We need a benchtop washer for 96-well microplates, for small diagnostic and research labs that now wash by hand. We'd sell about 300 a year through lab-equipment dealers. It should wash twelve wells at a time and be run from a touchscreen. Later we'll offer an eight-well head, so it has to hold a plate either way round (ANSI/SLAS size, 0.1 kg full). Leave no more than 5 µl in a well. If someone loads a plate crooked, the needles may press with 5 N at most. People want to watch the plate under a cover that stays open by itself, and the drives have to stop when it's lifted.

It has to fit a bench space 370 mm wide and 550 mm deep with everything that moves fully out, not counting hoses and mains plug, under a shelf at 350 mm with the cover open. One person carries it, so 12 kg at most without bottles. Power is 230 V, 75 W, through a standard IEC C14 inlet. The bottles stand beside it and are good for 0.3 bar, pressure or vacuum. Salty buffer will get spilled, and it must never reach the mains parts. Salt also dries in fine passages, so the user must be able to clean them. A dealer's technician should get at the drive that steps from row to row without opening the case or undoing hoses inside it.

We're a sheet-metal and machining shop. There's money for two injection moulds at most, and two fitters build everything with hand tools and simple jigs. I'd like the build cost under €1,600, so the dealer still has a margin at a price a small lab can pay.

**Design reasoning**

**What the plate leaves us**

Wells stand at 9 mm pitch, 6.6 mm wide and 11 mm deep. A suction needle 1.3 mm in diameter, 1.8 mm off the well's centre, has 3.3 − 1.8 − 0.65 = 0.85 mm to the wall. The loose plate takes about 0.33 mm of that and the standard's tolerance on well position 0.35 mm. Less than 0.2 mm remains for the machine, so its guides need dowels and its tray a jig. That is for a plate of nominal size. The standard allows one 0.25 mm smaller, which can shift by as much again and use up the rest. Before release the offset must therefore fall to 1.55 mm, by moving the tray's row positions; suction and dispensing needles then have 1.1 mm each.

The loads are small. The moving tray with a full plate is estimated at 0.57 kg and the head at 0.29 kg, or 2.8 N. Salt water, a crooked plate and a hand under the cover matter more than strength.

**Wet on the left, dry on the right**

Electrics under the tray would make a narrower machine, but every leak would run towards them. On the bay's roof they would sit above the liquid, but the open hood stands 109 mm above that roof and would hide the screen. So the console stands beside the bay, behind a full-height steel partition. Over the side screws the width is 327 mm.

Either the plate or the head must step from row to row. A travelling head would carry its lift motor and flex its hoses in two directions. A travelling tray weighs less and also brings the plate out for loading. It costs depth: 489 mm from the tray at its front stop to the filter's barb.

**The tray and its drive**

The tray has a cross-shaped pocket, so the plate fits either way round. For the twelve-well head it lies crosswise, and its eight rows pass the needles between +5.7 and +68.7 mm of travel. A lengthwise plate under an eight-well head needs up to +86.7 mm, and the rubber stop is at +88. At −53.3 mm a priming trough lies under the needles.

The tray is moulded in white ABS. Pocket, trough, ribs and bosses would take long milling from solid, so it earns one of the two moulds. Four turned stainless posts are bonded into it in a jig, true to the pocket. They pass through two deck slots to a milled 6061 carriage on three ball bushings and two 8 mm shafts. If one shaft carried all 8.4 N of tray, plate and resting head over its 203 mm free span, it would sag 0.035 mm at the carriage. The plate's middle lies 91 mm in front of the carriage's, so it dips somewhat further, but a row's twelve wells go down together and the resting head follows them.

A NEMA 17 stepper drives a GT2 belt over a 20-tooth pulley, 40 mm a turn. At 1 A its 0.21 N m gives 31 N after losses. Accelerating 0.57 kg at 5 m/s² takes 3 N, plus bushing friction.

**A head that only rests on its nut**

The lift motor's shaft is a Tr8x2 screw, so there is no coupling. At 0.6 A it can lift with 115 N. If the nut were bolted to the head, that force could also push down. On one needle tip of 0.69 mm² it would be 166 MPa, enough to damage a polystyrene well. So the milled carrier merely rests on the nut. When the needles touch something, the nut goes on alone, and at rest only the head's 2.8 N and the hoses' push bear on them. The screw's lead angle is about 5 degrees, so it holds the head without a brake.

The long needles can therefore stand on the well floors. Their tips are slanted 2.5 degrees to stay open: 1.3 mm × tan 2.5° = 0.057 mm, or 1.9 µl in a level row.

A second guide at the bay's left would support the head at both ends, but would stand in the wet. A single 8 × 8 mm aluminium arm reaches through a slot in the console's wall instead. With the whole 2.8 N on the farthest needle, 139 mm from the arm's neck, it bends 0.11 mm. An eccentric at the arm's left end levels the needle row by 0.5 mm either way.

The manifold is milled from cast acrylic. Its two 5.5 mm bores run from end to end and are closed by silicone plugs, which the user pulls out to brush away salt. The needles are straight, so a wire clears them from below. Two thumb screws free the manifold.

**Where spilled buffer goes**

A vacuum-formed ABS pan covers the deck, with raised rims round the post slots, and runs back under the joints of the liquid hoses. Deck and pan fall 1 degree to a 12 mm drain at the rear. If the drain blocks, a standpipe below the rim spills through slots in the base. More slots run along the partition's wet side, and the power supply stands 8.5 mm above the floor. The roofs fold down outside the rear panel, so a spill that runs back over them drips off outside. The console's edge hangs right above its rear vents and the mains inlet, though, so it is folded into a gutter 10 mm wide and 5 mm deep, which empties at its ends, at least 17 mm beside them. The 0.3 mm seam between the console's roof and its bezel lies 80 mm in front of the power supply, but buffer could creep that far along under the roof. A closed-cell foam strip, glued by its front face to the bezel's rear edge, therefore seals it; the roof's edge presses 0.7 mm into it. Nothing carries the strip from below, though, so only the glue holds it against the roof, and the test with water must show that it stays tight. Only the last 3 mm at each side stay open, and drops run down the walls there.

What passes the arm's slot could still reach the supply. The lift's upright covers all but its front right corner, and a drop thrown there level from the slot's top passes at most 99 mm above the bench. So a steel splash plate on the supply's front ears rises to 103 mm on that side; on the other it ends at 51 mm, under the lift motor's lead. It stands 10 mm clear of the supply, whose cooling behind it is to be tested.

**Hood and interlock**

The hood is 3 mm smoked acrylic, laser-cut, bent hot and cemented. It weighs about 0.14 kg with its centre 60 mm from the pivot: 0.08 N m. Two friction inserts of 0.06 N m each hold it wherever it is left. A magnet on the hood works a reed switch, which holds both motor drivers off in hardware, whatever the controller asks.

**Case, processes and bought parts**

At 300 a year the case is laser-cut and folded DC01, 1.5 mm for the chassis and 1.2 mm for the covers, powder-coated. The cut edges of the outer panels are brushed by hand first. The second mould goes to the console's ABS bezel, whose leaning window, bosses and slots come out in one piece. The machined drive and lift parts come from 6061 bar, brackets and flags from folded sheet; small pins are turned in 303 stainless and needles cut from 316 tube.

Motors, rail, belt, pumps, valves, screen and supply are bought. A run stops only when the pressure strays by a tenth, which from the bottles' 0.3 bar would be 0.33. So the vacuum pump's relief valve and the back-pressure regulator are both set to 0.25 bar, and a run waits for that.

**Leads and hoses**

Both motors stand still, so only the two head hoses flex. They pass freely through a lined 28 × 45 mm window and hang in a slack loop behind it. Wires cross the partition in five 18 mm holes with split grommets; the pump and valve leads hang in drip loops before them. The 24 V side draws 2.8 A at most, 67 W, or about 75 W from the mains.

**Assembly and service**

The tray guide, lift, screen and rear panel are built on the bench. After feet and home sensor the guide goes on the base, then belt drive, vacuum pump, partition, bulkhead, lift, supply with its splash plate, and console front. The plinth slides in with its pan, followed by tray, manifold and hood. Boards, rear panel, covers and intake filter come last.

For service the technician unhangs the manifold, takes out four tray screws, lifts off the tray, pulls off the outside drain hose and removes four screws under the base. The plinth then slides out to the front and uncovers belt, bushings and home sensor.

**Check against the brief**

- Twelve wells at a time, touchscreen, plate either way round: met for plates of nominal size; smaller ones need the new row positions. The lengthwise plate's last row is only 1.3 mm before the stop, and 1.05 mm with the new positions.
- Residue of 5 µl: to be tested. After 1.9 µl, about 0.09 mm is left for tilt, needle length and plate warp.
- Needle force of 5 N: not shown yet. The estimated head mass gives 2.8 N, which leaves 2.2 N for the hoses' push and the landing at up to 20 mm/s. The force must be measured at the tips; if it is too high, the head must come down more slowly or its hoses need a slacker loop.
- Cover: see-through and stays open, met. The drives should stop before the lip has risen about 15 mm; to be tested.
- Width 327 mm, depth 489 mm, height 294 mm with the hood open: met.
- Mass: estimated at 10.1 kg, to be weighed.
- 230 V and C14 inlet: met. 75 W holds only if the supply is 90% efficient; to be measured.
- Bottles at 0.3 bar: not met yet. In a run a tenth more than the set 0.25 bar is 0.275, but nothing holds the pressure if the regulator or the pump's own valve sticks. Before release that takes a relief valve in the air line and another in the vacuum line. They must stay shut at 0.275 bar and pass their pump's whole flow, up to 2 and 25 l/min, at 0.3 bar at most. Which valves manage that within 0.025 bar, and where they and their tees are fixed, has to be worked out; the model lacks them. Doses take longer at 0.25 bar than at 0.3, and the residue must be tested at the weaker suction.
- Spills kept from the mains: provided for by partition, gutter, foam seal and splash plate. To be tested with water, also with a sudden spill that may run over the gutter's lip, since it holds only about 8 ml. If that wets the inlet, the inlet needs a hood of its own.
- Cleaning: met for the manifold's bores and the needles. Hoses and valves can only be flushed. If dried salt survives that in the selector valve, one that opens for cleaning must replace it.
- Access to the drive: met for belt, bushings and home sensor. The tray's motor sits over 100 mm behind the bulkhead, and reaching its screws from the front is to be tested.
- Two moulds: met.
- Two fitters with hand tools and simple jigs: open until a trial build gives the hours per machine for 300 a year.
- €1,600: not costed. Parts, fitters' hours and the moulds' share must be added up before release. Folded steel, only two moulds, a motor with its own screw and no encoders serve it.

Weak spots remain. The operator must turn the plate crosswise for the twelve-well head. If that is forgotten, the second needle from each end meets the plate's rim, the lower light barrier stays clear and nothing is dispensed. Steps are counted, so a lost step shows only at home. With the head down, a strip about 1 mm wide of the arm's slot stays open to splashes. A blocked drain ends up on the bench. Alcohol can craze the acrylic, so it is cleaned with water.

design.py (build123d, millimetres) builds the pieces and their assembly, and ends with product, the parts list, where each made piece names the folder of its shop programs. Its other words: bodies: what moves as one, the first standing still; joins: how the copies of a body hold; joints: a tree, each at 0 in the pose drawn; after: joints that move first; holds_by: the pair that keeps a setting, or hand, or load; loose: taken away before the rest moves; stops: copies that meet at the end of a range; couples: gears, screws, belts and cables; cables: drawn only; order: each copy with the way it comes from, and how far; show: about six seconds of the product at work; in_place: wound, tied or threaded where it sits; yearly: how many are made in a year; spec: the ratings, loads, sizes and flows of such a product; turn: leaves its place by turning; drives: what moves each axis; tools: tool points with their payload; unit: two parts of one bought reducer or screw. Part 1 of 4:

FILE: design.py
"""Benchtop microplate strip washer: a belt-driven tray, a screw-driven head with twelve needle pairs, a hood and a touchscreen console.

x runs to the right from the wall between bay and console, y back from the bezel's foot, z up from the bench.
The sheets of the case and the bezel share that datum; every other piece has its own.
"""

from functools import cache
from math import acos, atan2, cos, degrees, hypot, radians, sin, tan

from build123d import *


UP, DOWN, FORE, AFT, LEFTWARD, RIGHTWARD = (0, 0, 1), (0, 0, -1), (0, -1, 0), (0, 1, 0), (-1, 0, 0), (1, 0, 0)


def seats(way, *points):
    """A hole pattern on a mating face; way points to the screws' heads."""
    return [Location(Plane(p, z_dir=way)) for p in points]


def raised(pattern, height):
    return [s * Pos(0, 0, height) for s in pattern]


def behind(pattern, depth):
    """The far side of a pattern, facing away from the heads."""
    return [s * Pos(0, 0, -depth) * Rot(180, 0, 0) for s in pattern]


def placed(pattern, *origins):
    return [o * s for o in origins for s in pattern]


def pair(half, middle=0):
    return (middle - half, middle + half)


# Threads and fasteners
PITCH = {3: 0.5, 4: 0.7}
CLEAR = {3: 3.4, 4: 4.5}
PAN_HEAD = {3: (5.6, 2.4), 4: (8, 3.1)}
THREAD_DEPTH = {3: 9, 4: 10.5}
CLINCH = {3: (4.2, 6.3, 1.5), 4: (5.4, 7.9, 2.0)}  # shank, body, height
LEAD_IN, EDGE_BREAK = 0.4, 0.2
DOWEL, DOWEL_TIGHT, DOWEL_SLIP, DOWEL_DEPTH = (3, 10), 2.99, 3.02, 7  # ISO 2338 m6 in reamed holes
DOWEL_SLOT = 1  # between the centres of its ends
DRAFT, SHUT_OFF = 1, 4  # of moulded walls, and where a mould's halves shut on each other

# Case
LEFT, RIGHT, BACK = -165, 160, 337
FLOOR, DECK, ROOF, TOP = 15, 66, 185, 215
SEAM, BULKHEAD, COVER_FRONT, PLINTH_FRONT = 70, 147, 149, 2
SHEET, SKIN, BRACKET, BEND_R = 1.5, 1.2, 2, 1.5  # chassis, covers, brackets
FLANGE, HOLE_IN, GAP, RELIEF = 16, 10, 0.3, 1.5
BEND, SKIN_BEND = BEND_R + SHEET, BEND_R + SKIN
UNDER, REAR, WALL = FLOOR - SHEET, BACK - SHEET, SKIN + GAP  # the base's underside, the rear panel's inside, the partition's wet face
DRY = WALL + SHEET
BASE_INSET, BASE_FLANGE_X, BASE_FLANGE_Y = 2, (-145, 141), (204, 318)
DECK_END, DECK_INSET, TUNNEL_TOP, LEG_END, LEG_RELIEF = 236, 7, 104, 196, 5
FALL, PLINTH_LEG, LIP_X = 1, 74, (-145, -20)  # the deck falls to the rear; the end of the plinth's right wall; the base's front lip
DECK_AT = Pos(0, PLINTH_FRONT, DECK) * Rot(-FALL, 0, 0) * Pos(0, -PLINTH_FRONT, 0)
CORNER = BEND + 0.5  # where a flange ends at a box's corner
TAB_Z, TAB_X = (185, 209), 24  # the partition's tab behind the bezel, and its screw
LAP, LAP_HOLE, LAP_END, ROOF_LIP = 20, 14, SKIN_BEND + 0.5, 10  # both roofs fold down over the rear panel; the left roof's stiffener
EAVES, EAVES_HOLE = (10, 5), 10  # the console's roof ends in a gutter over vents and mains inlet: its width and depth; the screws above it clear its lip
VENT_W, VENT_L, VENT_PITCH = 3, 36, 8
BASE_VENT, REAR_VENT, DRAIN, PUMP_VENT = (110, 110), (56, 160), (-48, 313), (-122, 52)  # air through the dry side and the wet side; no slot lies over the mains inlet
GUTTER, GUTTER_PITCH = (-4, 174), 44  # slots along the partition's wet face, so that nothing stands against it
FOOT_D, FOOT_SEAT = 20, 5

# Bezel and screen
BEZEL_WALL, BEZEL_R, BEZEL_EDGE = 3, 10, 3
FOOT_TOP, CHIN, LEAN = 52, (-13, 88), 25
WINDOW, OPENING, BEVEL_DEPTH, WINDOW_Z = (124, 96), (112, 84), 2.4, 152
BADGE, BADGE_AT, BADGE_DEPTH = (62, 18), (117, 34), 0.5
BOSS_D, INSERT_D, INSERT_L, BOSS_HIGH_Z = 8, 4, 6, 204
FRAME_X, FRAME_Y, FRAME_TOP, FRAME_HEEL = (9, 151), (10, 57), 210, 36
PANEL, SCREEN_PCB, SCREEN_POST, SCREEN_DEPTH = (126.5, 100, 7), (140, 104, 1.6), (65, 42), 14  # 5.6 inch module
SILL_Y = FRAME_Y[0] - 2  # where the opening in the bezel's underside begins
GASKET, GASKET_FITTED, GASKET_WIDTH = 4, 2.7, 5
ROOF_SEAL = (4, 2.5)  # depth and free height; the console's roof lies 0.7 below its free top, and only its glued front face holds it up
FACE = Plane((RIGHT / 2, CHIN[0] + (WINDOW_Z - CHIN[1]) * tan(radians(LEAN)), WINDOW_Z), RIGHTWARD, (0, -cos(radians(LEAN)), sin(radians(LEAN))))
GLASS = FACE.offset(-BEZEL_WALL - GASKET_FITTED)
SCREEN_BACK = GLASS.offset(-SCREEN_DEPTH)

# Microplate (ANSI/SLAS 1 to 4) and tray; the tray's origin is under the middle of its pocket
WELL_PITCH, ROWS, COLUMNS, WELL_D, WELL_DEPTH = 9, 8, 12, 6.6, 11
PLATE = (85.48, 127.76, 14.35)
BAY_X, POCKET_Y, TRAY_Z = LEFT / 2, 25, 72
TRAY_W, TRAY_Y, TRAY_H, TRAY_R = 151, (-80, 120), 24, 5
POCKET, POCKET_FLOOR, POCKET_LEAD = (86.1, 128.4), 12.7, (3, 5)  # the lead-in's width and depth
NEST_D, NEST_H, NEST_AT = 8, 1.3, 39  # four pads carry the plate either way round, just above the fillet of the pocket's floor
NEST_Z = POCKET_FLOOR + NEST_H
NOTCH_W, NOTCH_FLOOR, SCALLOP = 20, 9, (4, 18)
DIMPLE, DIMPLE_AT = (5, 0.5), (-56, -18)
TROUGH, TROUGH_Y, TROUGH_FLOOR = (106, 11), 90.5, 15.5  # priming trough
TRAY_WALL, RIB, RIB_X, RIB_Y, TRAY_SEAT = 2.5, 1.2, 20, (-25, 25), 3
TRAY_FILLET, TRAY_COVE = TRAY_WALL / 2, 0.8  # inside corners: at the floors, and under the top, where the room is narrow
POST_X, POST_Y, SINK_D, SINK_DEPTH = 54.5, 17, 8.6, 5.5
POST_L, POST_D, POST_BORE, POST_PILOT, SINK_SEAL = 20, 9, 4.3, (6.97, 2.5), (4, 8, 1)
SLEEVE_D, SLEEVE_HOLE, SLEEVE_WALL = 6.5, 6.7, 2  # each post runs on through its boss as a sleeve
POST_TOP = POST_L + TRAY_H - TRAY_SEAT - SINK_DEPTH + 0.2  # just above the sink's floor, so that the screw clamps only metal
POST_SEAT, POST_SLOT, POST_LOOSE = (7, 3.5), 1, 7.4  # in the carriage: a reamed seat and a slot locate the front posts, and the rear ones stand free
TRAY_AT = Pos(BAY_X, POCKET_Y, TRAY_Z)
TRAY_RANGE = (-57, 88)

# Tray drive; the carriage's origin lies between the shafts
SHAFT_D, SHAFT_L, SHAFT_X, SHAFT_Z = 8, 230, 40, 44
BUSH_D, BUSH_L, BUSH_SEAT = 15, 24, 15.03  # LM8UU, set in retaining compound
CARRIAGE, CARRIAGE_Y = (120, 52, 22), 116
SUPPORT, SUPPORT_HOLE, SUPPORT_SHOULDER = (24, 12, 39), 8, 16
BUMPER_D, BUMPER_T = 18, 3
SLOT_W = 12
MOTOR_W, MOTOR_L, MOTOR_HOLES, PILOT_D, PILOT_H, MOTOR_SHAFT, MOTOR_SHAFT_L, MOTOR_FLAT = 42.3, 40, 31, 22, 2, 5, 24, 2  # NEMA 17
PULLEY_D, PULLEY_TEETH, BELT_PITCH, HUB_D, HUB_L, TEETH_W = 12.22, 20, 2, 16, 7.5, 7  # GT2
BELT_L, BELT_W, BELT_Z, IDLER_Y, IDLER_W = 550, 6, 38.5, 18, 8.6
BELT_T = 0.6  # the belt's back; its teeth, 0.75 high, lie in the grooves of pulley, idler and clamp and are left off
MOTOR_OFFSET, MOTOR_FOOT, TENSION = 16.5, (22, 50), 4
IDLER_COLLAR, IDLER_BRACKET_W, IDLER_FOOT, CLIP_GROOVE, CLIP_T = 3, 20, 18, 4, 0.7
CLAMP, CLAMP_T, CLAMP_HOLE, CLAMP_BORE, BELT_GROOVE = 24, 5, 7, 3.3, (6.5, 0.5)
CLAMP_TEETH, TOOTH_GAP = 11, (1.2, 0.8, 8)  # grooves for the belt's teeth: width, depth, length
FLAG_T, FLAG_W, FLAG_HOLE, FLAG_GAP, SENSOR_HOLE = 1, 18, 5, 5, 9.5
TRAY_FLAG_X, TRAY_FLAG_HOLE_X, TRAY_HOME_Y = 27, 18.5, 52  # under the carriage and the closed middle of the deck
IDLER_THREAD, IDLER_FLATS, IDLER_GROOVE = 8, 7, IDLER_COLLAR + IDLER_W + 0.1
IDLER_END, IDLER_COLLAR_D, IDLER_JOURNAL, CLIP_ROOM = IDLER_GROOVE + CLIP_T + 2, 8, MOTOR_SHAFT - 0.03, CLIP_T + 0.05
BELT_SPAN = (BELT_L - PULLEY_TEETH * BELT_PITCH) / 2
BELT_BACK = BELT_Z + PULLEY_D / 2 + BELT_T - SHAFT_Z  # the upper run's back, above the shafts
WEB = CARRIAGE[2] / 2 - BELT_BACK + BELT_GROOVE[1]
SHAFT_ENDS = (CARRIAGE_Y - CARRIAGE[1] / 2 + TRAY_RANGE[0], CARRIAGE_Y + CARRIAGE[1] / 2 + TRAY_RANGE[1])
SLOT_Y, SLOT_L = CARRIAGE_Y + sum(TRAY_RANGE) / 2, TRAY_RANGE[1] - TRAY_RANGE[0] + 2 * POST_Y + SLOT_W + 2
CARRIAGE_AT = Pos(BAY_X, CARRIAGE_Y, SHAFT_Z)
CLAMP_AT = CARRIAGE_AT * Pos(0, 0, CARRIAGE[2] / 2 - WEB)
SUPPORTS_AT = [Pos(x, y + way * (BUMPER_T + SUPPORT[1] / 2), SHAFT_Z) for y, way in zip(SHAFT_ENDS, (-1, 1)) for x in pair(SHAFT_X, BAY_X)]
MOTOR_BRACKET_AT = Pos(BAY_X + MOTOR_OFFSET, IDLER_Y + BELT_SPAN, BELT_Z)
TRAY_MOTOR_AT = Plane(MOTOR_BRACKET_AT.position, UP, LEFTWARD).location
PULLEY_AT = TRAY_MOTOR_AT * Pos(0, 0, MOTOR_OFFSET - TEETH_W / 2 - HUB_L)
IDLER_BRACKET_AT = Pos(BAY_X + IDLER_W / 2 + IDLER_COLLAR, IDLER_Y, BELT_Z)
IDLER_PIN_AT = Plane(IDLER_BRACKET_AT.position, FORE, LEFTWARD).location
TRAY_SENSOR_AT = Pos(BAY_X + TRAY_FLAG_X, TRAY_HOME_Y, FLOOR)

# Drip pan: it lies under the tray, and at the back under every joint of the liquid hoses. Its rim and ridges are level, and its floor falls with the deck.
PAN_X, PAN_Y, PAN_STEP, PAN_RIM = (-160, -0.5), (PLINTH_FRONT + 0.5, REAR - 2), (-74, 244), TRAY_Z - 1
PAN_WALL, PAN_R, PAN_FILLET, PAN_DRAFT, PAN_TAPE = 1.6, 8, 3, 3, 0.1  # it is stuck to the deck with transfer tape
OUTFALL_D, OUTFALL_BORE, OUTFALL_BODY, OUTFALL_FLANGE, OUTFALL_DROP = 15, 12, 16, (20, 2), 11.5  # the drain passes 20 ml/s before the pan overflows
OUTFALL_BARB, OUTFALL_TAIL, OUTFALL_PASS = (17, 20), 38, 19  # its tail stands out through the rear panel, for a hose to a sink or a can on the floor
OUTFALL_AT, OUTFALL_CEMENT = DECK_AT * Pos(-13, 321, PAN_TAPE), 0.1
OUTFALL_EXIT = (OUTFALL_AT * Pos(0, REAR - OUTFALL_AT.position.Y, -OUTFALL_DROP)).position
OVERFLOW_D, OVERFLOW_DROP = 24, 4  # a standpipe over the base's slots, lower than rim and ridges
OVERFLOW_AT = Pos(*DRAIN, PAN_RIM - OVERFLOW_DROP)

# Wash head; its origin is the manifold's lower front edge, in the middle of the needle row
HEAD_AT = Pos(BAY_X, 55, 131)
MANIFOLD_X, MANIFOLD_D, MANIFOLD_H = (-58.5, 68.5), 14, 25
LEDGE_D, LEDGE_Z = 20, 15.8  # the part under the arm
THUMB_X, THUMB_Z, THUMB_D, THUMB_H = 27, 20.5, 7, 4
THUMB_THREAD, THUMB_HOLE = 10, 4
EXPOSED, TIP_STEP = 19, 3.5
ASPIRATE, DISPENSE, NEEDLE_PLAY = (1.3, 0.9, 27), (0.9, 0.6, 19.5), 0.05  # outside, bore, length
TIP_SLANT = 2.5  # the long tips stand on the wells' floors and stay open by it
ASPIRATE_Y, DISPENSE_Y, OFF_CENTRE = 9, 5.7, 1.8  # the long needles suck beside the wells' walls
ASPIRATE_SEAT, DISPENSE_SEAT = ASPIRATE[2] - EXPOSED, DISPENSE[2] - EXPOSED + TIP_STEP  # the shoulders that set the tips' height
ASPIRATE_WAY, DISPENSE_WAY, NEEDLE_LEAD = 1, 0.6, 0.3
BORE_D, VACUUM_BORE, SUPPLY_BORE = 5.5, (10.8, 11.5), (4.3, 7.5)  # from end to end, for a brush: y, z
VACUUM, SUPPLY, SPIGOT_L = (56.5, 11.5, 6, 4), (45, 6, 4, 2.4), 5  # ports: x, z, socket, way
BUNG_RIB, BUNG_L, BUNG_FLANGE = 6.3, 6, (7.2, 1)
HANG_X, HANG_D, HANG_L, HANG_DEPTH, HANG_SLOT = 50, DOWEL[0] + 0.05, 3, 3.5, 2  # the head hangs on a dowel at the right and an eccentric at the left
ECCENTRIC_D, ECCENTRIC_HEAD, THROW = 4.5, (6, 3), 0.5  # it levels the needle row by 0.5 either way
ECCENTRIC_BODY = ECCENTRIC_D - 0.03
ARM_T, ARM_H, ARM_ROOT, ARM_SINK, ARM_DOWEL_X = 8, 8, (-15, 24, 30), (6, 4), 11
NEEDLE_X = [(k - (COLUMNS - 1) / 2) * WELL_PITCH for k in range(COLUMNS)]
NEEDLE_Y = HEAD_AT.position.Y + ASPIRATE_Y - OFF_CENTRE
LIFT_RANGE = (-24, 6)

# Lift; its pieces are drawn about the screw's axis
LIFT_X, LIFT_Y, LIFT_MOTOR_Z, PLATE_T, GROOVE = 30, 84, 90, 8, 1
UPRIGHT_Y, UPRIGHT_X, UPRIGHT_STEP, TIE_Z = 30, (DRY - LIFT_X, 43), (-10, 22), (120, 165)
UPRIGHT_WINDOW, PLATE_HOLE, CUTTER_R = (13, 55, 36, 44), 9, 5.5
RAIL, RAIL_PITCH = (12, 8, 70), 25  # size 12 miniature rail
RUNNER, RUNNER_HOLES, RUNNER_THREAD = (27, 13, 34.7), (20, 15), 3.5
CARRIER_W, CARRIER_H = 33, 36
SCREW_D, SCREW_LEAD, NUT_D, NUT_L, NUT_FLANGE, NUT_PCD = 8, 2, 10.2, 10, (22, 3.5), 16  # Tr8x2
SCREW_L, NUT_BOSS, NUT_SCREW, BUFFER = 65, 5, 40, (SCREW_D + 0.6, PILOT_D - 0.4)
LIFT_FLAG_X, LIFT_FLAG_HOLE_X, STOP_PIN, STOP_X = 27.5, 19, (4, 16), 10
LIFT_HOME_Z, LIFT_DOWN_Z = 164.5, 120.5  # the lower barrier sees the head only once its needles are within 0.7 of the wells' floors
LIFT_FLAG_SLOT = 2  # between the centres of its ends; the flag slides up or down on it to set the lower barrier
CARRIER_HOLE = 3.5
NUT_PLAY = 1  # round the nut's spigot and its pins, so that the rail alone guides the carrier
SHIELD_X, SHIELD_LAP, SHIELD_TAB = BEZEL_WALL + 1.2 - LIFT_X, (7, 5), 7.5  # it rides just inside the arm's slot and overlaps it: across, up and down
SHIELD_HOLES, SHIELD_HOLE_D, SHIELD_ROOM = (-15.5, 3.5), 3.2, 1  # two screws in close holes (ISO 273, fine) keep it upright; its room before the partition's tab
PLATE_SEAT, RAIL_SEAT, ARM_SEAT = PLATE_T + 0.05, RAIL[0] + 0.05, ARM_ROOT[2] + GAP
RUNNER_SEAT = (-RUNNER[0] / 2, RUNNER[0] / 2 + GAP)  # the rail's carriage is held against the left shoulder while its screws are tightened; the right one stands clear
NUT_BORE, NUT_BORE_L, NUT_PIN_BORE, SCREW_BORE = NUT_D + NUT_PLAY, NUT_L + 2, 3 + NUT_PLAY, SCREW_D + NUT_PLAY
ARM_Z = HEAD_AT.position.Z + THUMB_Z
ARM_Y = HEAD_AT.position.Y + MANIFOLD_D - LIFT_Y  # the arm's back, from the screw
ARM_SLOT_Y = LIFT_Y + ARM_Y - ARM_T - RELIEF  # the arm's slot in the bezel: its front, then its lower and upper end
ARM_SLOT_Z = (ARM_Z + LIFT_RANGE[0] - ARM_H / 2 - RELIEF, ARM_Z + LIFT_RANGE[1] + ARM_H / 2 + RELIEF)
RAIL_Y = UPRIGHT_Y + GROOVE
RUNNER_Y = RAIL_Y - RUNNER[1]
RAIL_TOP = ARM_Z + LIFT_RANGE[1] + CARRIER_H / 2
UPRIGHT_TOP = RAIL_TOP + PLATE_T
STOP_Z = ARM_Z + LIFT_RANGE[1] + RUNNER[2] / 2 + STOP_PIN[0] / 2
LIFT_AT = Pos(LIFT_X, LIFT_Y, 0)
CARRIER_AT, MOTOR_PLATE_AT = (LIFT_AT * Pos(0, 0, z) for z in (ARM_Z, LIFT_MOTOR_Z))
LIFT_MOTOR_AT = MOTOR_PLATE_AT * Rot(0, 0, -90)
BUFFER_H = ARM_Z + LIFT_RANGE[0] - CARRIER_H / 2 - NUT_FLANGE[1] - PAN_HEAD[3][1] - LIFT_MOTOR_Z - PILOT_H  # from the motor's pilot to the heads of the nut's screws
RAIL_AT = LIFT_AT * Pos(0, RAIL_Y, RAIL_TOP - RAIL[2] / 2)
LIFT_SENSORS_AT = [Plane((LIFT_X + LIFT_FLAG_X, LIFT_Y + UPRIGHT_Y, z), RIGHTWARD, FORE).location for z in (LIFT_HOME_Z, LIFT_DOWN_Z)]

# Hood; its origin is the middle of the pivot line
HOOD_W, ACRYLIC, HOOD_LEAN, GLUE_BAR = 163, 3, 15, (5, 52)
HOOD_TOP, HOOD_BROW, HOOD_LIP, CHEEK_FOOT = 8, -90, -56, -50
HOOD_AT, TOP_REAR = Pos(LEFT + HOOD_W / 2, 135.5, 174), 7  # the pivot lies under the top, whose rear edge swings down behind it
KNUCKLE_R, HINGE_W, HINGE_PLAY, HINGE_HOLES, HINGE_THREAD = 4.5, 8, 0.5, (-20, -31), 6
HINGE_THROAT, THROAT_R, HINGE_KNEE, HINGE_STRIP = -14, 3, -26, 10.5
TORQUE_D, HINGE_PIN, PADDLE = 6, 3, (8, 3)  # friction inserts
PAD, REST, MAGNET, MAGNET_SEAT, MAGNET_RIM = (6, 10, 1.5), (10, 5), (3, 2), 3.1, 3
# The magnet faces the reed's nose on its axis: 6 mT along the reed when shut, falling steadily to under 1 mT at 8 degrees. Two nuts set the gap.
REED_X, REED_D, REED_NOSE, REED_TAIL, REED_GAP = -18, 6, 12, 10, 3
HINGE_BACK = BULKHEAD - HOOD_AT.position.Y
HOOD_STOP = (HINGE_BACK + BEND, ROOF - SKIN - BEND - HOOD_AT.position.Z)  # the middle of the bulkhead's top bend, on which the open hood leans
HOOD_OPEN = round(degrees(atan2(*HOOD_STOP) + acos((HOOD_TOP + BEND) / hypot(*HOOD_STOP))), 1)
HOOD_REAR, CHEEK_X, HINGE_FOOT = HINGE_BACK - PAD[2], HOOD_W / 2 - ACRYLIC, CHEEK_FOOT + REST[0] + 4
REST_Z = CHEEK_FOOT + REST[0] / 2 + 1
REST_L, MAGNET_REACH = REED_NOSE + REED_GAP - PAD[2], HOOD_AT.position.X + CHEEK_X - REED_X  # from the pad to the magnet's block; from the cheek to the magnet
REED_AT = Plane((REED_X, BULKHEAD, HOOD_AT.position.Z + REST_Z), RIGHTWARD, FORE).location
MAGNET_AT = REED_AT * Pos(0, 0, REED_NOSE + REED_GAP) * Rot(180, 0, 0)
HINGES_AT = [HOOD_AT * Pos(x, 0, 0) for x in pair(CHEEK_X - HINGE_PLAY - HINGE_W / 2)]

# Pumps, valves, ports and electrics
PUMP_AT, PUMP_HOLES, MOUNT = Pos(-123, 290, FLOOR + 10), (28, 32), (8, 10)
PUMP_HEAD, PUMP_MOTOR, PUMP_BARB, PUMP_LEAD = (48, -16, 52, 72), (42, 26), (10, -17, 78), (0, 33, 47)  # head: size, y, from z, to z; motor: d, z
AIR_PUMP, AIR_PUMP_HOLE = (27, 58), 17
AIR_PUMP_AT, WASTE_VALVE_AT, GAUGE_AT = (Plane((WALL, y, z), FORE, LEFTWARD).location for y, z in ((256, 159), (246, 122), (216.5, 156)))
GAUGE, GAUGE_NECK = (17, 16), 8  # the pressure sensor's body, across its flats and long
WASTE_COIL, WASTE_HEAD, WASTE_HOLE, WASTE_Z = (30, 40), 20, 19, 50
SUPPLY_SIZE, SUPPLY_EAR, SUPPLY_HOLES = (97, 129, 30), (9, 1), (42, 69)
SPLASH_PLATE, SPLASH_STEP, SPLASH_TAB = (48, -76), (2, 28, 80), (6, -65)  # half its width, and its front; where it steps up, from and to; half a tab's width, and its end
STUD, TAG_L, TAG_T, TAG_H, WASHER_T = (4, 12), 24, 0.8, 4, 0.5  # earth points
EARTH_PAD = 14  # masked from the powder round each earth stud
PORT_PLACES = {"exhaust": (-92, 120), "waste": (-18, 86), "air": (-107, 152), "wash": (-66, 86), "rinse": (-42, 86), "vacuum": (-133, 103)}  # x, z
BARB = {2: 3, 3: 4, 4: 5, 5: 6}  # by the hose's bore
HOSE_NUT = (5, 9, 8)  # it clamps a 3 x 5 hose wherever liquid stands under pressure: bore, outside, length
PORT_THREAD, PORT_NECK, PORT_TAIL = 10, 7, 11
FILTER_D, FILTER_L, FILTER_SOCKET, FILTER_THREAD = 56, 20, 10, (10.3, 7, 0.94)  # a 50 mm disc with a 1/8 NPT end
REGULATOR, SELECTOR, PINCH, LEVEL, INLET, USB = (-143, 148), (-54, 122), (-52, 151), (58, 118), (115, 70), (50, 70)  # x, z
NECK, VALVE_HOLE, PINCH_HOLE, PINCH_HEAD, PINCH_LOOP = 12, 9, 13, 16, 28
VALVE_L, TAIL = 32, 10
REGULATOR_TAILS, GAUGE_TAIL, SELECTOR_TAILS = [(0, -8), (0, 8)], (9, 0), [(8, -5), (-8, -5), (0, 8)]
REGULATOR_NECK, REGULATOR_STEM = 10, (6, 7)
PINCH_Z, PINCH_COIL = 19, 36
INLET_CUT, INLET_HOLE, USB_CUT, USB_HOLE = (28, 48), 20, (13, 12), 14.5
TERMINAL_X = dict(zip(("plus", "minus", "earth", "neutral", "live"), range(-10, 31, 10)))
INLET_TABS, INLET_DEPTH = {"live": (-7, 12), "neutral": (7, 12), "earth": (0, -16)}, 26
USB_DEPTH, LEVEL_DEPTH = 26, 14
GROMMET, LEAD_GROMMET, GROMMET_LIP = (5.5, 8, 11), (0, 18, 22), 1.5  # bore, hole, rim; the largest plug that crosses the partition is 14 over its corners
LEAD_PITCH = 4
LEAD_WAYS = {"leads": (1.6, 2), "sensor": (2.5, 1), "motor": (4, 1)}  # the partition's grommets are split, and close round each lead: its diameter, rows and columns
CROSSINGS = {"bay": (184, 115), "pumps": (250, 88), "valves": (275, 88), "tray home": (135, 32), "tray motor": (312, 32)}  # y, z
CABLE_CLIP, CLIP_EYE = 12, 4.5
HOSE_WINDOW, HOSE_WINDOW_SIZE, HOSE_WINDOW_R = (-41, 131), (28, 45), 6  # x, z in the bulkhead; the head's hoses ride up and down in it, free of its edges
PCB_T, PCB_HOLE, PCB_INSET, STANDOFF_L = 1.6, 3.2, 5, 10
SUPPLY_AT = Pos(88, 215, UNDER + STANDOFF_L)  # on standoffs, clear of the floor
DRIVE_PCB, MAIN_PCB = (100, 100), (80, 70)
DRIVE_AT, MAIN_AT = (Plane((WALL + STANDOFF_L, y, z), AFT, RIGHTWARD).location for y, z in ((275, 153), (168, 165)))
SOCKET_PITCH, SOCKET_H = 2.5, 10  # JST XH
POWER_SOCKET, POWER_BODY, POWER_PINS = (2, (42, 18), 90), (7.9, 8.5, 16.5), (3.96, 1.7)  # JST VH
# Sockets: poles, middle on the board, turn
DRIVE_SOCKETS = {"link": (14, (-44, 14), 90), "lift motor": (4, (-24, -20), 0), "tray motor": (4, (3, -20), 0), "hood": (2, (-44, -18), 90), "waste valve": (2, (-32, -44), 0),
                 "air pump": (2, (-19, -44), 0), "dose valve": (2, (-6, -44), 0), "selector": (2, (7, -44), 0), "pump": (2, (28, -44), 0)}
MAIN_SOCKETS = {"link": (14, (34, 4), 90), "screen": (4, (-18, 28), 0), "lift home": (3, (-34, 10), 90), "lift down": (3, (-34, -8), 90), "tray home": (3, (-20, -28), 0),
                "level": (4, (-4, -28), 0), "usb": (4, (14, -28), 0), "pressure": (3, (23, -8), 0)}


def on_panel(x, z):
    """On the rear panel's inside, z outward and y up."""
    return Plane((x, REAR, z), LEFTWARD, AFT).location


def corners(size):
    return seats(UP, *[(x, y, 0) for x in pair(size[0] / 2 - PCB_INSET) for y in pair(size[1] / 2 - PCB_INSET)])


# Hole patterns in the pieces' own coordinates
MOTOR_SEATS = seats(UP, *[(x, y, 0) for x in pair(MOTOR_HOLES / 2) for y in pair(MOTOR_HOLES / 2)])
SENSOR_SEATS = seats(UP, *[(x, 0, 0) for x in pair(SENSOR_HOLE)])
PULLEY_HOLE = seats(AFT, (0, 0, HUB_L / 2))[0]
SUPPORT_SEATS = seats(DOWN, *[(x, 0, FLOOR - SHAFT_Z) for x in pair(SUPPORT_HOLE)])
SUPPORT_DOWEL = seats(DOWN, (0, 0, FLOOR - SHAFT_Z))
IDLER_SEATS = seats(DOWN, *[(IDLER_FOOT - 6, y, FLOOR - BELT_Z) for y in pair(5)])
TENSION_SEATS = seats(UP, *[(-HOLE_IN - 2, y, FLOOR - BELT_Z) for y in pair(17)])
POST_SEATS = seats(UP, *[(x, y, CARRIAGE[2] / 2) for x in pair(POST_X) for y in pair(POST_Y)])
TRAY_SEATS = seats(UP, *[(x, y, TRAY_H) for x in pair(POST_X) for y in pair(POST_Y, CARRIAGE_Y - POCKET_Y)])
CLAMP_SEATS = seats(UP, *[(x, y, 0) for x in pair(CLAMP_HOLE) for y in pair(CLAMP_HOLE)])
TRAY_FLAG_SEATS = seats(DOWN, *[(TRAY_FLAG_HOLE_X, y, CARRIAGE[2] / 2 - WEB) for y in pair(FLAG_HOLE)])
TOOTH_Y = [(k - (CLAMP_TEETH - 1) / 2) * BELT_PITCH for k in range(CLAMP_TEETH)]
THUMB_SEATS = seats(FORE, *[(x, 0, THUMB_Z) for x in pair(THUMB_X)])
VACUUM_PORT, SUPPLY_PORT = seats(AFT, *[(x, LEDGE_D, z) for x, z, *_ in (VACUUM, SUPPLY)])
BORE_ENDS = [seats(way, *[(x, *bore) for bore in (VACUUM_BORE, SUPPLY_BORE)]) for x, way in zip(MANIFOLD_X, (LEFTWARD, RIGHTWARD))]
UPRIGHT_SEATS, UPRIGHT_DOWELS = (seats(DOWN, *[(x, UPRIGHT_Y + PLATE_T / 2, FLOOR) for x in places]) for places in ((3, 30), (-5, 38)))
TIE_SEATS = seats(LEFTWARD, *[(UPRIGHT_X[0], UPRIGHT_Y + PLATE_T / 2, z) for z in TIE_Z])
MOTOR_PLATE_SEATS = seats(AFT, *[(x, RAIL_Y, PLATE_T / 2) for x in pair(PLATE_HOLE)])
RAIL_SEATS = seats(AFT, *[(0, 0, z) for z in (-RAIL_PITCH, 0, RAIL_PITCH)])
RUNNER_SEATS = seats(FORE, *[(x, RUNNER_Y, z) for x in pair(RUNNER_HOLES[0] / 2) for z in pair(RUNNER_HOLES[1] / 2)])
STOP_SEATS = seats(FORE, (STOP_X, UPRIGHT_Y, STOP_Z))
UPRIGHT_THROUGH = placed(MOTOR_PLATE_SEATS, Pos(0, 0, LIFT_MOTOR_Z)) + placed(RAIL_SEATS, LIFT_AT.inverse() * RAIL_AT)
UPRIGHT_SENSOR = placed(SENSOR_SEATS, *[LIFT_AT.inverse() * at for at in LIFT_SENSORS_AT])
NUT_SEATS = seats(DOWN, *[(0, y, -CARRIER_H / 2) for y in pair(NUT_PCD / 2)])
ARM_THUMB_SEATS = seats(FORE, *[(x, ARM_Y - ARM_T, 0) for x in pair(THUMB_X, BAY_X - LIFT_X)])
ARM_ECCENTRIC, ARM_HANG = seats(FORE, *[(x, ARM_Y - ARM_T, 0) for x in pair(HANG_X, BAY_X - LIFT_X)])
ARM_DOWELS = seats(FORE, *[(x, ARM_Y, 0) for x in pair(ARM_DOWEL_X)])
ARM_TIP = seats(LEFTWARD, (BAY_X - LIFT_X + MANIFOLD_X[0], ARM_Y - ARM_T / 2, 0))[0]
LOCK_L = -HANG_X - MANIFOLD_X[0] - ECCENTRIC_BODY / 2  # from the arm's tip to the eccentric
SHIELD_SEATS = seats(FORE, *[(x, ARM_Y - ARM_T, 0) for x in SHIELD_HOLES])
LIFT_FLAG_SEATS = seats(FORE, *[(LIFT_FLAG_HOLE_X, ARM_Y - ARM_T, z) for z in pair(FLAG_HOLE)])
HINGE_SEATS = seats(AFT, *[(0, HINGE_BACK, z) for z in HINGE_HOLES])
PIN_SEAT = seats(RIGHTWARD, (HINGE_W / 2, 0, 0))
PUMP_SEATS = seats(UP, *[(x, y, 0) for x in pair(PUMP_HOLES[0]) for y in pair(PUMP_HOLES[1])])
SUPPLY_SEATS = seats(UP, *[(x, y, 0) for x in pair(SUPPLY_HOLES[0]) for y in pair(SUPPLY_HOLES[1])])
AIR_PUMP_SEATS, WASTE_VALVE_SEATS = (seats(DOWN, *[(x, 0, 0) for x in pair(half)]) for half in (AIR_PUMP_HOLE, WASTE_HOLE))
SCREEN_SEATS = seats(DOWN, *[(x, y, -SCREEN_DEPTH) for x in pair(SCREEN_POST[0]) for y in pair(SCREEN_POST[1])])
SELECTOR_SEATS, PINCH_SEATS, USB_SEATS = (seats(UP, *[(x, 0, 0) for x in pair(half)]) for half in (VALVE_HOLE, PINCH_HOLE, USB_HOLE))
INLET_SEATS = seats(UP, *[(x, 0, SHEET) for x in pair(INLET_HOLE)])

# Hole patterns of the case
FEET = seats(DOWN, *[(x, y, UNDER) for x in (LEFT + 35, RIGHT - 35) for y in (45, 300)])
PARTITION_FOOT = seats(DOWN, *[(WALL + HOLE_IN, y, FLOOR) for y in (85, 200, 315)])
PLINTH_FOOT = seats(DOWN, *[(LEFT + HOLE_IN, y, FLOOR) for y in (35, 125)], *[(-GAP - HOLE_IN, y, FLOOR) for y in (20, PLINTH_LEG - 9)])
LEG_FOOT = seats(DOWN, *[(LEFT + WALL + HOLE_IN, y, FLOOR) for y in (160, LEG_END - 8)])
FRAME_FOOT = seats(DOWN, *[(x, FRAME_HEEL - 9, FLOOR) for x in pair(50, RIGHT / 2)])
CONSOLE_FOOT = seats(DOWN, *[(RIGHT - HOLE_IN, y, FLOOR) for y in (100, 205, 310)])
LEFT_SIDE = seats(LEFTWARD, *[(LEFT + SKIN, y, UNDER + HOLE_IN) for y in (215, 305)])
CONSOLE_REAR = seats(AFT, *[(x, BACK, TOP - EAVES_HOLE) for x in pair(50, RIGHT / 2)])
LEFT_REAR = seats(AFT, *[(x, BACK, ROOF - LAP_HOLE) for x in pair(40, BAY_X)])
BASE_REAR = seats(AFT, *[(x, REAR, UNDER + HOLE_IN) for x in (-130, -45, 45, 130)])
PARTITION_REAR = seats(AFT, *[(WALL + HOLE_IN, REAR, z) for z in (60, 125, 190)])
BULKHEAD_SIDE = seats(RIGHTWARD, *[(WALL, BULKHEAD + HOLE_IN, z) for z in (115, 168)])
BEZEL_BOSSES = seats(AFT, *[(x, FRAME_Y[0], 40) for x in pair(58, RIGHT / 2)], *[(x, FRAME_Y[1], BOSS_HIGH_Z) for x in pair(30, RIGHT / 2)])
BEZEL_TIE = seats(AFT, (TAB_X, SEAM, BOSS_HIGH_Z))
MOUNT_FOOT = behind(placed(PUMP_SEATS, PUMP_AT), MOUNT[1])
BOARD_SEATS = placed(corners(DRIVE_PCB), DRIVE_AT) + placed(corners(MAIN_PCB), MAIN_AT)
HINGE_FIXING, INLET_FIXING = placed(HINGE_SEATS, *HINGES_AT), placed(INLET_SEATS, on_panel(*INLET))
TENSION_FIXING, SENSOR_FIXING = placed(TENSION_SEATS, MOTOR_BRACKET_AT), placed(SENSOR_SEATS, TRAY_SENSOR_AT)
VALVE_FIXING = placed(SELECTOR_SEATS, on_panel(*SELECTOR)) + placed(PINCH_SEATS, on_panel(*PINCH)) + placed(USB_SEATS, on_panel(*USB))
PARTITION_UNITS = placed(AIR_PUMP_SEATS, AIR_PUMP_AT) + placed(WASTE_VALVE_SEATS, WASTE_VALVE_AT)
BASE_DOWELS = placed(SUPPORT_DOWEL, *SUPPORTS_AT[::2]) + placed(UPRIGHT_DOWELS, LIFT_AT)  # the left shaft leads, and the right one is set to it
*ROUND_DOWELS, SLOTTED_DOWEL = BASE_DOWELS  # the upright's right dowel stands in a slot that points at its left one, and only keeps it from turning
PORTS = {name: on_panel(*at) for name, at in PORT_PLACES.items()}
FILTER_AT = PORTS["vacuum"] * Pos(0, 0, SHEET + FILTER_SOCKET)
PARTITION_GROMMETS = seats(RIGHTWARD, *[(WALL, y, z) for y, z in CROSSINGS.values()])
PANEL_GROMMETS = [on_panel(x, PINCH[1]) for x in pair(PINCH_LOOP, PINCH[0])]
HOSE_WINDOW_AT = Plane((HOSE_WINDOW[0], BULKHEAD, HOSE_WINDOW[1]), RIGHTWARD, AFT).location
CLIP_AT = Plane((-14, 92, FLOOR), AFT, UP).location
# Earth studs, on the sheets' inner faces, with the sheet and its thickness: one for the mains' earth alone, then one for each sheet round the mains.
# On each, a toothed washer bites into the bare pad under the tag, and a second one locks the nut.
EARTHS = [(Plane(p, x_dir=way, z_dir=inward).location, sheet, t) for p, way, inward, sheet, t in (
    ((95, 308, FLOOR), RIGHTWARD, UP, "Base-1", SHEET), ((45, 314, FLOOR), RIGHTWARD, UP, "Base-1", SHEET), ((DRY, 320, 82), UP, RIGHTWARD, "Partition-1", SHEET),
    ((78, REAR, 105), UP, FORE, "Rear panel-1", SHEET), ((RIGHT - HOLE_IN + 1, 258, FLOOR + SKIN), FORE, UP, "Console cover-1", SKIN))]
EARTHS_AT = [at for at, _, _ in EARTHS]


# Sketch planes and features


def level(z):
    return Plane.XY.offset(z)


def across(y):
    return Plane.XZ.offset(-y)


def along(x):
    return Plane.YZ.offset(x)


def with_deck(plane):
    """The plane as it lies on the falling deck."""
    return Plane(DECK_AT * plane.location)


def on_deck(y, under=0):
    """The y and z of a point of the falling deck, or so far under it."""
    return tuple((DECK_AT * Pos(0, y, -under)).position)[1:]


class Span(BaseSketchObject):
    """A rectangle between two limits each way, with corners of radius r."""

    def __init__(self, u, v, r=0, mode=Mode.ADD):
        face = Face.make_rect(abs(u[1] - u[0]), abs(v[1] - v[0])).moved(Pos(sum(u) / 2, sum(v) / 2))
        super().__init__(face.fillet_2d(r, face.vertices()) if r else face, mode=mode)


class Turned(BasePartObject):
    """A body turned about z from its outline of (diameter, z)."""

    def __init__(self, *outline, mode=Mode.ADD):
        section = Face(Wire.make_polygon([(d / 2, 0, z) for d, z in outline]))
        super().__init__(Solid.revolve(section, 360, Axis.Z), mode=mode)


def rod(d, z0, z1, bore=0, mode=Mode.ADD):
    return Turned((bore, z0), (d, z0), (d, z1), (bore, z1), mode=mode)


def tapped_hole(d, depth):
    """A blind thread, with its core hole three pitches deeper."""
    core, end = d - PITCH[d], depth + 3 * PITCH[d]
    return Turned((0, 0), (d, 0), (d, -depth), (core, -depth), (core, -end), (0, -end - 0.3 * core), mode=Mode.SUBTRACT)


def dowel_hole(d, depth):
    """A blind reamed hole, with room under the pin and a lead-in."""
    return Turned((0, 0), (d + LEAD_IN, 0), (d, -LEAD_IN / 2), (d, -depth - 1), (0, -depth - 1 - 0.3 * d), mode=Mode.SUBTRACT)


def seat_bore(d, z0, z1):
    """A through bore with a lead-in at each end."""
    return Turned((0, z0), (d + 2 * LEAD_IN, z0), (d, z0 + LEAD_IN), (d, z1 - LEAD_IN), (d + 2 * LEAD_IN, z1), (0, z1), mode=Mode.SUBTRACT)


def fold(plane, points, t, r=BEND_R):
    """The section of a sheet t thick that is folded along points; it lies to their left."""
    near = [Vector(p) for p in points]
    ways = [(b - a).normalized() for a, b in zip(near, near[1:])]
    left = [Vector(-w.Y, w.X) for w in ways]
    far = [near[0] + left[0] * t, *(p + (a + b) * (t / (1 + a.dot(b))) for p, a, b in zip(near[1:], left, left[1:])), near[-1] + left[-1] * t]
    with BuildSketch(plane) as section:
        Polygon(*near, *far[::-1], align=None)
        for p, q, a, b in zip(near[1:], far[1:], ways, ways[1:]):
            outer, inner = (p, q) if a.cross(b).Z > 0 else (q, p)
            fillet(section.vertices().sort_by_distance(inner)[0], r)
            fillet(section.vertices().sort_by_distance(outer)[0], r + t)
    return section.sketch


def cut_edges(sheet, t):
    """Where a sheet's two sides meet its cut outline and openings. On the outer panels they are broken with an abrasive brush, by hand, before the powder."""
    sides = {}
    for face in sheet.faces():
        for edge in face.edges():
            sides.setdefault(edge, []).append(face.normal_at(edge @ 0.5))
    return [edge for edge, normals in sides.items() if normals[0].dot(normals[-1]) < 0.5 and not edge.is_closed and abs(edge.length - t) > 0.01]


def length(limits):
    return limits[1] - limits[0]


def studs_of(name):
    return [at for at, sheet, _ in EARTHS if sheet == name]


# The case


def make_base():
    front, side = PLINTH_FRONT + SHEET + GAP, LEFT + SKIN
    with BuildPart() as base:
        with BuildSketch(level(UNDER)):
            Span((side + BEND, RIGHT - BASE_INSET), (front + BEND, REAR - BEND), 2)
            with Locations(BASE_VENT), GridLocations(VENT_PITCH, 0, 7, 1):
                SlotOverall(VENT_L, VENT_W, rotation=90, mode=Mode.SUBTRACT)
            with Locations(DRAIN), GridLocations(0, VENT_PITCH, 1, 3):
                SlotOverall(VENT_L, VENT_W, mode=Mode.SUBTRACT)
            with Locations(GUTTER), GridLocations(0, GUTTER_PITCH, 1, 7):
                SlotOverall(VENT_L / 2, VENT_W, rotation=90, mode=Mode.SUBTRACT)
        extrude(amount=SHEET)
        extrude(fold(across(BASE_FLANGE_Y[1]), [(side, UNDER + FLANGE), (side, UNDER), (side + FLANGE, UNDER)], SHEET), length(BASE_FLANGE_Y))
        extrude(fold(along(LIP_X[0]), [(front, UNDER + FLANGE), (front, UNDER), (front + FLANGE, UNDER)], SHEET), length(LIP_X))
        extrude(fold(along(BASE_FLANGE_X[0]), [(REAR - FLANGE, UNDER), (REAR, UNDER), (REAR, UNDER + FLANGE)], SHEET), length(BASE_FLANGE_X))
        with Locations(*PARTITION_FOOT, *PLINTH_FOOT, *LEG_FOOT, *FRAME_FOOT, *CONSOLE_FOOT, *MOUNT_FOOT,
                       *placed(SUPPORT_SEATS, *SUPPORTS_AT), *placed(IDLER_SEATS, IDLER_BRACKET_AT)):
            Hole(CLEAR[3] / 2, BEND)
        with Locations(*placed(UPRIGHT_SEATS, LIFT_AT)):
            Hole(CLEAR[4] / 2, BEND)
        with Locations(*ROUND_DOWELS):
            Hole(DOWEL_SLIP / 2, BEND)
        with BuildSketch(level(UNDER)), Locations(tuple(SLOTTED_DOWEL.position)[:2]):
            SlotCenterToCenter(DOWEL_SLOT, DOWEL_SLIP)
        extrude(amount=SHEET, mode=Mode.SUBTRACT)
        with Locations(*BASE_REAR, *LEFT_SIDE, *TENSION_FIXING, *SENSOR_FIXING, *behind(placed(SUPPLY_SEATS, SUPPLY_AT), STANDOFF_L)):
            Hole(CLINCH[3][0] / 2, BEND)
        with Locations(*FEET):
            Hole(CLINCH[4][0] / 2, BEND)
        with Locations(*studs_of("Base-1")):
            Hole(STUD[0] / 2, BEND)
    return base.part


def make_partition():
    top, ends = TOP - SKIN, (SEAM + 2 * BEND, REAR - 2 * BEND)
    rear = (UNDER + FLANGE + BEND, top - 2 * BEND)
    with BuildPart() as partition:
        with BuildSketch(along(WALL)):
            Span((SEAM + BEND, REAR - BEND), (FLOOR + BEND, top - BEND))
            Span((SEAM, SEAM + BEND), (FLOOR + BEND, TAB_Z[0] - BEND))
        extrude(amount=SHEET)
        extrude(fold(across(ends[1]), [(WALL + FLANGE, top), (WALL, top), (WALL, FLOOR), (WALL + FLANGE, FLOOR)], SHEET), length(ends))
        extrude(fold(level(rear[0]), [(WALL + FLANGE, REAR), (WALL, REAR), (WALL, REAR - FLANGE)], SHEET), length(rear))
        extrude(fold(level(TAB_Z[0]), [(WALL, SEAM + FLANGE), (WALL, SEAM), (TAB_X + 6, SEAM)], SHEET), length(TAB_Z))
        with Locations(*PARTITION_FOOT, *PARTITION_REAR, *behind(BOARD_SEATS, STANDOFF_L)):
            Hole(CLINCH[3][0] / 2, BEND)
        with Locations(*BULKHEAD_SIDE, *BEZEL_TIE, *PARTITION_UNITS, *placed(TIE_SEATS, LIFT_AT)):
            Hole(CLEAR[3] / 2, BEND)
        with Locations(*studs_of("Partition-1")):
            Hole(STUD[0] / 2, BEND)
        with Locations(*PARTITION_GROMMETS):
            Hole(LEAD_GROMMET[1] / 2, BEND)
        with Locations(GAUGE_AT):
            Hole(PORT_THREAD / 2 + 0.2, BEND)
    return partition.part


def make_rear_panel(brushed=True):
    under_lap = SKIN_BEND + GAP
    with BuildPart() as panel:
        with BuildSketch(across(BACK)):
            Span((LEFT + GAP, RIGHT - GAP), (UNDER, ROOF - under_lap), 2)
            Span((GAP, RIGHT - GAP), (UNDER, TOP - under_lap), 2)
            for x in ((GAP, LAP_END - GAP), (RIGHT - LAP_END + GAP, RIGHT - GAP)):  # two ears close the corners of the console's roof
                Span(x, (TOP - LAP, TOP - GAP), 1)
            for at, slots in ((REAR_VENT, 9), (PUMP_VENT, 5)):
                with Locations(at), GridLocations(VENT_PITCH, 0, slots, 1):
                    SlotOverall(VENT_L, VENT_W, rotation=90, mode=Mode.SUBTRACT)
            for at, cut in ((INLET, INLET_CUT), (USB, USB_CUT)):
                with Locations(at):
                    RectangleRounded(*cut, 1, mode=Mode.SUBTRACT)
        extrude(amount=SHEET)
        with Locations(*BASE_REAR, *PARTITION_REAR, *VALVE_FIXING):
            Hole(CLEAR[3] / 2, BEND)
        with Locations(*INLET_FIXING, *CONSOLE_REAR, *LEFT_REAR):
            Hole(CLINCH[3][0] / 2, BEND)
        with Locations(*studs_of("Rear panel-1")):
            Hole(STUD[0] / 2, BEND)
        for pattern, d in ((PORTS.values(), PORT_THREAD + 0.4), ([on_panel(*REGULATOR), on_panel(*LEVEL)], NECK + 0.4), ([on_panel(*PINCH)], PINCH_HEAD + 0.4),
                           (PANEL_GROMMETS, GROMMET[1]), ([on_panel(OUTFALL_EXIT.X, OUTFALL_EXIT.Z)], OUTFALL_PASS)):
            with Locations(*pattern):
                Hole(d / 2, BEND)
        if brushed:
            chamfer(cut_edges(panel, SHEET), EDGE_BREAK)
    return panel.part

def make_plinth(brushed=True):
    """A drawer: it stands on a foot at each side, is screwed from below, and slides straight out to the front with its pan."""
    right, strip, start, left_end = -GAP, BEND + RELIEF, PLINTH_FRONT + CORNER, COVER_FRONT - GAP
    front_x, edge, heel = (LEFT + CORNER, right - CORNER), PLINTH_FRONT + SHEET + GAP, FLOOR + strip
    with BuildPart() as plinth:
        with BuildSketch(with_deck(Plane.XY)):
            Span((LEFT + BEND, right - BEND), (start, left_end))
            Span((LEFT + DECK_INSET, right - BEND), (left_end, DECK_END))
            with Locations(*[(x, SLOT_Y) for x in pair(POST_X, BAY_X)]):
                SlotOverall(SLOT_L, SLOT_W, rotation=90, mode=Mode.SUBTRACT)
        extrude(amount=-SHEET)
        extrude(fold(along(front_x[0]), [on_deck(PLINTH_FRONT + FLANGE), (PLINTH_FRONT, DECK), (PLINTH_FRONT, FLOOR)], SHEET), length(front_x))
        with BuildSketch(across(PLINTH_FRONT + SHEET)):  # the front closes both corners
            Span((LEFT, right), (FLOOR, DECK - strip))
        extrude(amount=SHEET)
        extrude(fold(with_deck(across(left_end)), [(LEFT + FLANGE, 0), (LEFT, 0), (LEFT, -strip)], SHEET), left_end - start)
        extrude(fold(with_deck(across(DECK_END)), [(right, -FLANGE), (right, 0), (right - FLANGE, 0)], SHEET), DECK_END - start)
        for x, end, foot in ((LEFT, left_end, [(LEFT, heel), (LEFT, FLOOR), (LEFT + FLANGE, FLOOR)]),
                             (right - SHEET, PLINTH_LEG, [(right - FLANGE, FLOOR), (right, FLOOR), (right, heel)])):
            fore, aft = on_deck(edge, strip), on_deck(end, strip)
            with BuildSketch(along(x)):
                Polygon((fore[0], heel), (aft[0], heel), aft, fore, align=None)
            extrude(amount=SHEET)
            extrude(fold(across(aft[0]), foot, SHEET), aft[0] - start)
        with Locations(*PLINTH_FOOT):
            Hole(CLINCH[3][0] / 2, BEND)
        if brushed:  # but not inside the seams of the front corners
            chamfer([cut for cut in cut_edges(plinth, SHEET) if abs(cut.center().Y - edge) > SHEET / 2], EDGE_BREAK)
    return plinth.part


def pan_body(inset):
    """The pan as a solid, inset from its underside, with a ridge over each slot of the deck and the overflow's standpipe."""
    deep, (step_x, step_y) = PAN_RIM - on_deck(BACK)[1], PAN_STEP
    pipe, lip = OVERFLOW_D - 2 * (PAN_WALL - inset), inset - PAN_WALL
    with BuildPart() as body:
        with BuildSketch(level(PAN_RIM)) as rim:
            Span((PAN_X[0] + inset, PAN_X[1] - inset), (PAN_Y[0] + inset, step_y - inset))
            Span((step_x + inset, PAN_X[1] - inset), (PAN_Y[0] + inset, PAN_Y[1] - inset))
            fillet(rim.vertices().sort_by_distance(PAN_STEP)[0], PAN_R + inset)
            fillet([v for v in rim.vertices() if (Vector(v) - Vector(PAN_STEP)).length > 3 * PAN_R], PAN_R - inset)
        extrude(amount=-deep, taper=PAN_DRAFT)
        with BuildSketch(level(PAN_RIM)), Locations(*[(x, SLOT_Y) for x in pair(POST_X, BAY_X)]):
            SlotOverall(SLOT_L + 2 * inset, SLOT_W + 2 * inset, rotation=90)
        extrude(amount=-deep, taper=-PAN_DRAFT, mode=Mode.SUBTRACT)
        with Locations(OVERFLOW_AT):
            Turned((0, lip), (pipe, lip), (pipe + 2 * deep * tan(radians(PAN_DRAFT)), lip - deep), (0, lip - deep), mode=Mode.SUBTRACT)
        fillet(body.faces().sort_by_distance(OVERFLOW_AT.position + Vector(0, 0, lip))[0].edges(), PAN_FILLET + lip)
        split(bisect_by=with_deck(level(PAN_TAPE + inset)))
        fillet(body.faces().filter_by(with_deck(Plane.XY))[0].edges(), PAN_FILLET - inset)
    return body.part


def make_drip_pan():
    with BuildPart() as pan:
        add(pan_body(0))
        add(pan_body(PAN_WALL), mode=Mode.SUBTRACT)
        with Locations(OUTFALL_AT, OVERFLOW_AT):
            Hole(OUTFALL_D / 2, BEND)
    return pan.part


def make_bulkhead():
    left, top = LEFT + WALL, ROOF - SKIN
    top_x, side_z, leg_y = (left + CORNER, WALL - CORNER), (TUNNEL_TOP, top - CORNER), (BULKHEAD + CORNER, LEG_END)  # the corners are close, since the hood's load passes through them
    with BuildPart() as bulkhead:
        with BuildSketch(across(BULKHEAD + SHEET)):
            Span((left + BEND, WALL - BEND), (TUNNEL_TOP, top - BEND))
        extrude(amount=SHEET)
        extrude(fold(level(side_z[0]), [(left, LEG_END), (left, BULKHEAD), (WALL, BULKHEAD), (WALL, BULKHEAD + FLANGE)], SHEET), length(side_z))
        extrude(fold(along(top_x[0]), [(BULKHEAD + FLANGE, top), (BULKHEAD, top), (BULKHEAD, top - FLANGE)], SHEET), length(top_x))
        extrude(fold(across(leg_y[1]), [(left, TUNNEL_TOP), (left, FLOOR), (left + FLANGE, FLOOR)], SHEET), length(leg_y))
        with BuildSketch(along(left)), Locations((leg_y[0], TUNNEL_TOP - LEG_RELIEF)):
            Circle(LEG_RELIEF)
        extrude(amount=SHEET, mode=Mode.SUBTRACT)
        with Locations(*BULKHEAD_SIDE, *LEG_FOOT):
            Hole(CLINCH[3][0] / 2, BEND)
        with Locations(*HINGE_FIXING):
            Hole(CLEAR[3] / 2, BEND)
        with Locations(REED_AT):
            Hole(REED_D / 2 + 0.2, BEND)
        with BuildSketch(Plane(HOSE_WINDOW_AT)):
            RectangleRounded(*HOSE_WINDOW_SIZE, HOSE_WINDOW_R)
        extrude(amount=SHEET, mode=Mode.SUBTRACT)
    return bulkhead.part


def roof_lap(limits, z, brushed, gutter=()):
    """A roof runs on over the rear panel's edge and folds down behind it, so that a spill runs off outside, or into a gutter."""
    with BuildPart() as lap:
        extrude(fold(along(limits[0] + LAP_END), [*gutter, (BACK + SKIN, z - LAP), (BACK + SKIN, z), (BACK - FLANGE, z)], SKIN), length(limits) - 2 * LAP_END)
        if brushed:
            chamfer(cut_edges(lap, SKIN), EDGE_BREAK)
    return lap.part


def make_console_cover(brushed=True):
    with BuildPart() as cover:
        extrude(fold(across(REAR), [(RIGHT - FLANGE, FLOOR), (RIGHT, FLOOR), (RIGHT, TOP), (0, TOP), (0, ROOF + GAP)], SKIN), REAR - SEAM - GAP)
        if brushed:
            chamfer(cut_edges(cover, SKIN), EDGE_BREAK)
        add(roof_lap((0, RIGHT), TOP, brushed, [(BACK + SKIN + EAVES[0], TOP - LAP + rise) for rise in (EAVES[1], 0)]))
        with Locations(*CONSOLE_FOOT):
            Hole(CLINCH[3][0] / 2, BEND)
        with Locations(*CONSOLE_REAR):
            Hole(CLEAR[3] / 2, BEND)
        with Locations(*studs_of("Console cover-1")):
            Hole(STUD[0] / 2, BEND)
    return cover.part


def make_left_cover(brushed=True):
    behind_leg = (LEG_END + BEND, REAR)
    with BuildPart() as cover:
        extrude(fold(across(REAR), [(SKIN, ROOF), (LEFT, ROOF), (LEFT, FLOOR)], SKIN), REAR - COVER_FRONT)
        with BuildSketch(level(ROOF)):
            Span((SKIN - SKIN_BEND, SKIN), behind_leg)
            with Locations((SKIN, behind_leg[0] - RELIEF / 2)):
                SlotCenterToCenter(2 * SKIN_BEND, RELIEF)
        extrude(amount=-SKIN, mode=Mode.SUBTRACT)
        extrude(fold(across(REAR), [(SKIN, ROOF - ROOF_LIP), (SKIN, ROOF), (SKIN - FLANGE, ROOF)], SKIN), length(behind_leg))
        if brushed:
            chamfer(cut_edges(cover, SKIN), EDGE_BREAK)
        add(roof_lap((LEFT, SKIN), ROOF, brushed))
        with Locations(*LEFT_REAR, *LEFT_SIDE):
            Hole(CLEAR[3] / 2, BEND)
    return cover.part


# The console


def bezel_body(inset):
    """The bezel as a solid, inset from its outside; it narrows toward the front by the draft."""
    slope, lean = tan(radians(DRAFT)), tan(radians(LEAN))
    brow_y = (CHIN[0] + (TOP - SEAM * slope - CHIN[1]) * lean) / (1 - slope * lean)
    front = [(brow_y, TOP - (SEAM - brow_y) * slope), CHIN, (0, FOOT_TOP), (0, FLOOR + SEAM * slope)]
    reach = SEAM + 2 * inset
    with BuildPart() as body:
        with BuildSketch(Plane.YZ) as profile:
            Polygon((reach, TOP + (reach - SEAM) * slope), *front, (reach, FLOOR - (reach - SEAM) * slope), align=None)
            fillet([profile.vertices().sort_by_distance(p)[0] for p in front[:3]], BEZEL_R)
            if inset:
                offset(amount=-inset, kind=Kind.INTERSECTION)
        extrude(amount=RIGHT)
        for x, way in ((inset, 1), (RIGHT - inset, -1)):
            split(bisect_by=Plane((x, SEAM, 0), z_dir=(way, slope, 0)))
        rims = [e for f in body.faces() if abs(f.normal_at().X) > 0.9 for e in f.edges()]
        fillet([e for e in rims if e.center().Y < SEAM - 1 and e.center().Z > FLOOR + 2 * BEZEL_WALL], max(BEZEL_EDGE - inset, 1))
    return body.part


@cache
def bezel_outside():
    """The bezel's outer form, with the window's bevel and the badge's recess."""
    with BuildPart() as outside:
        add(bezel_body(0))
        with BuildSketch(FACE):
            Rectangle(*WINDOW)
        with BuildSketch(FACE.offset(-BEVEL_DEPTH)) as opening:
            Rectangle(*OPENING)
        loft(mode=Mode.SUBTRACT)
        extrude(opening.sketch, (BEZEL_WALL - BEVEL_DEPTH) / cos(radians(LEAN)), AFT, mode=Mode.SUBTRACT)
        with BuildSketch(Plane.XZ), Locations(BADGE_AT):
            RectangleRounded(*BADGE, 1)
        extrude(amount=-BADGE_DEPTH, mode=Mode.SUBTRACT)
    return outside.part


def bezel_notch(plane, limits, front):
    """A notch that is open at the seam, on a plane whose y runs aft. Its sides flare, since the mould's halves shut along them."""
    flare = (SEAM + 1 - front) * tan(radians(SHUT_OFF))
    with BuildSketch(plane) as notch:
        Polygon((limits[0], front), (limits[1], front), (limits[1] + flare, SEAM + 1), (limits[0] - flare, SEAM + 1), align=None)
    return notch.sketch


@cache
def bezel_notches():
    """The slot for the arm and the opening for the screen frame's foot, each from outside the bezel to within its wall."""
    with BuildPart() as notches:
        extrude(bezel_notch(Plane((BEZEL_WALL + 2, 0, 0), UP, LEFTWARD), ARM_SLOT_Z, ARM_SLOT_Y), 4 * BEZEL_WALL)
        extrude(bezel_notch(level(FLOOR + BEZEL_WALL + 2), (FRAME_X[0] - 1, FRAME_X[1] + 1), SILL_Y), -4 * BEZEL_WALL)
    return notches.part
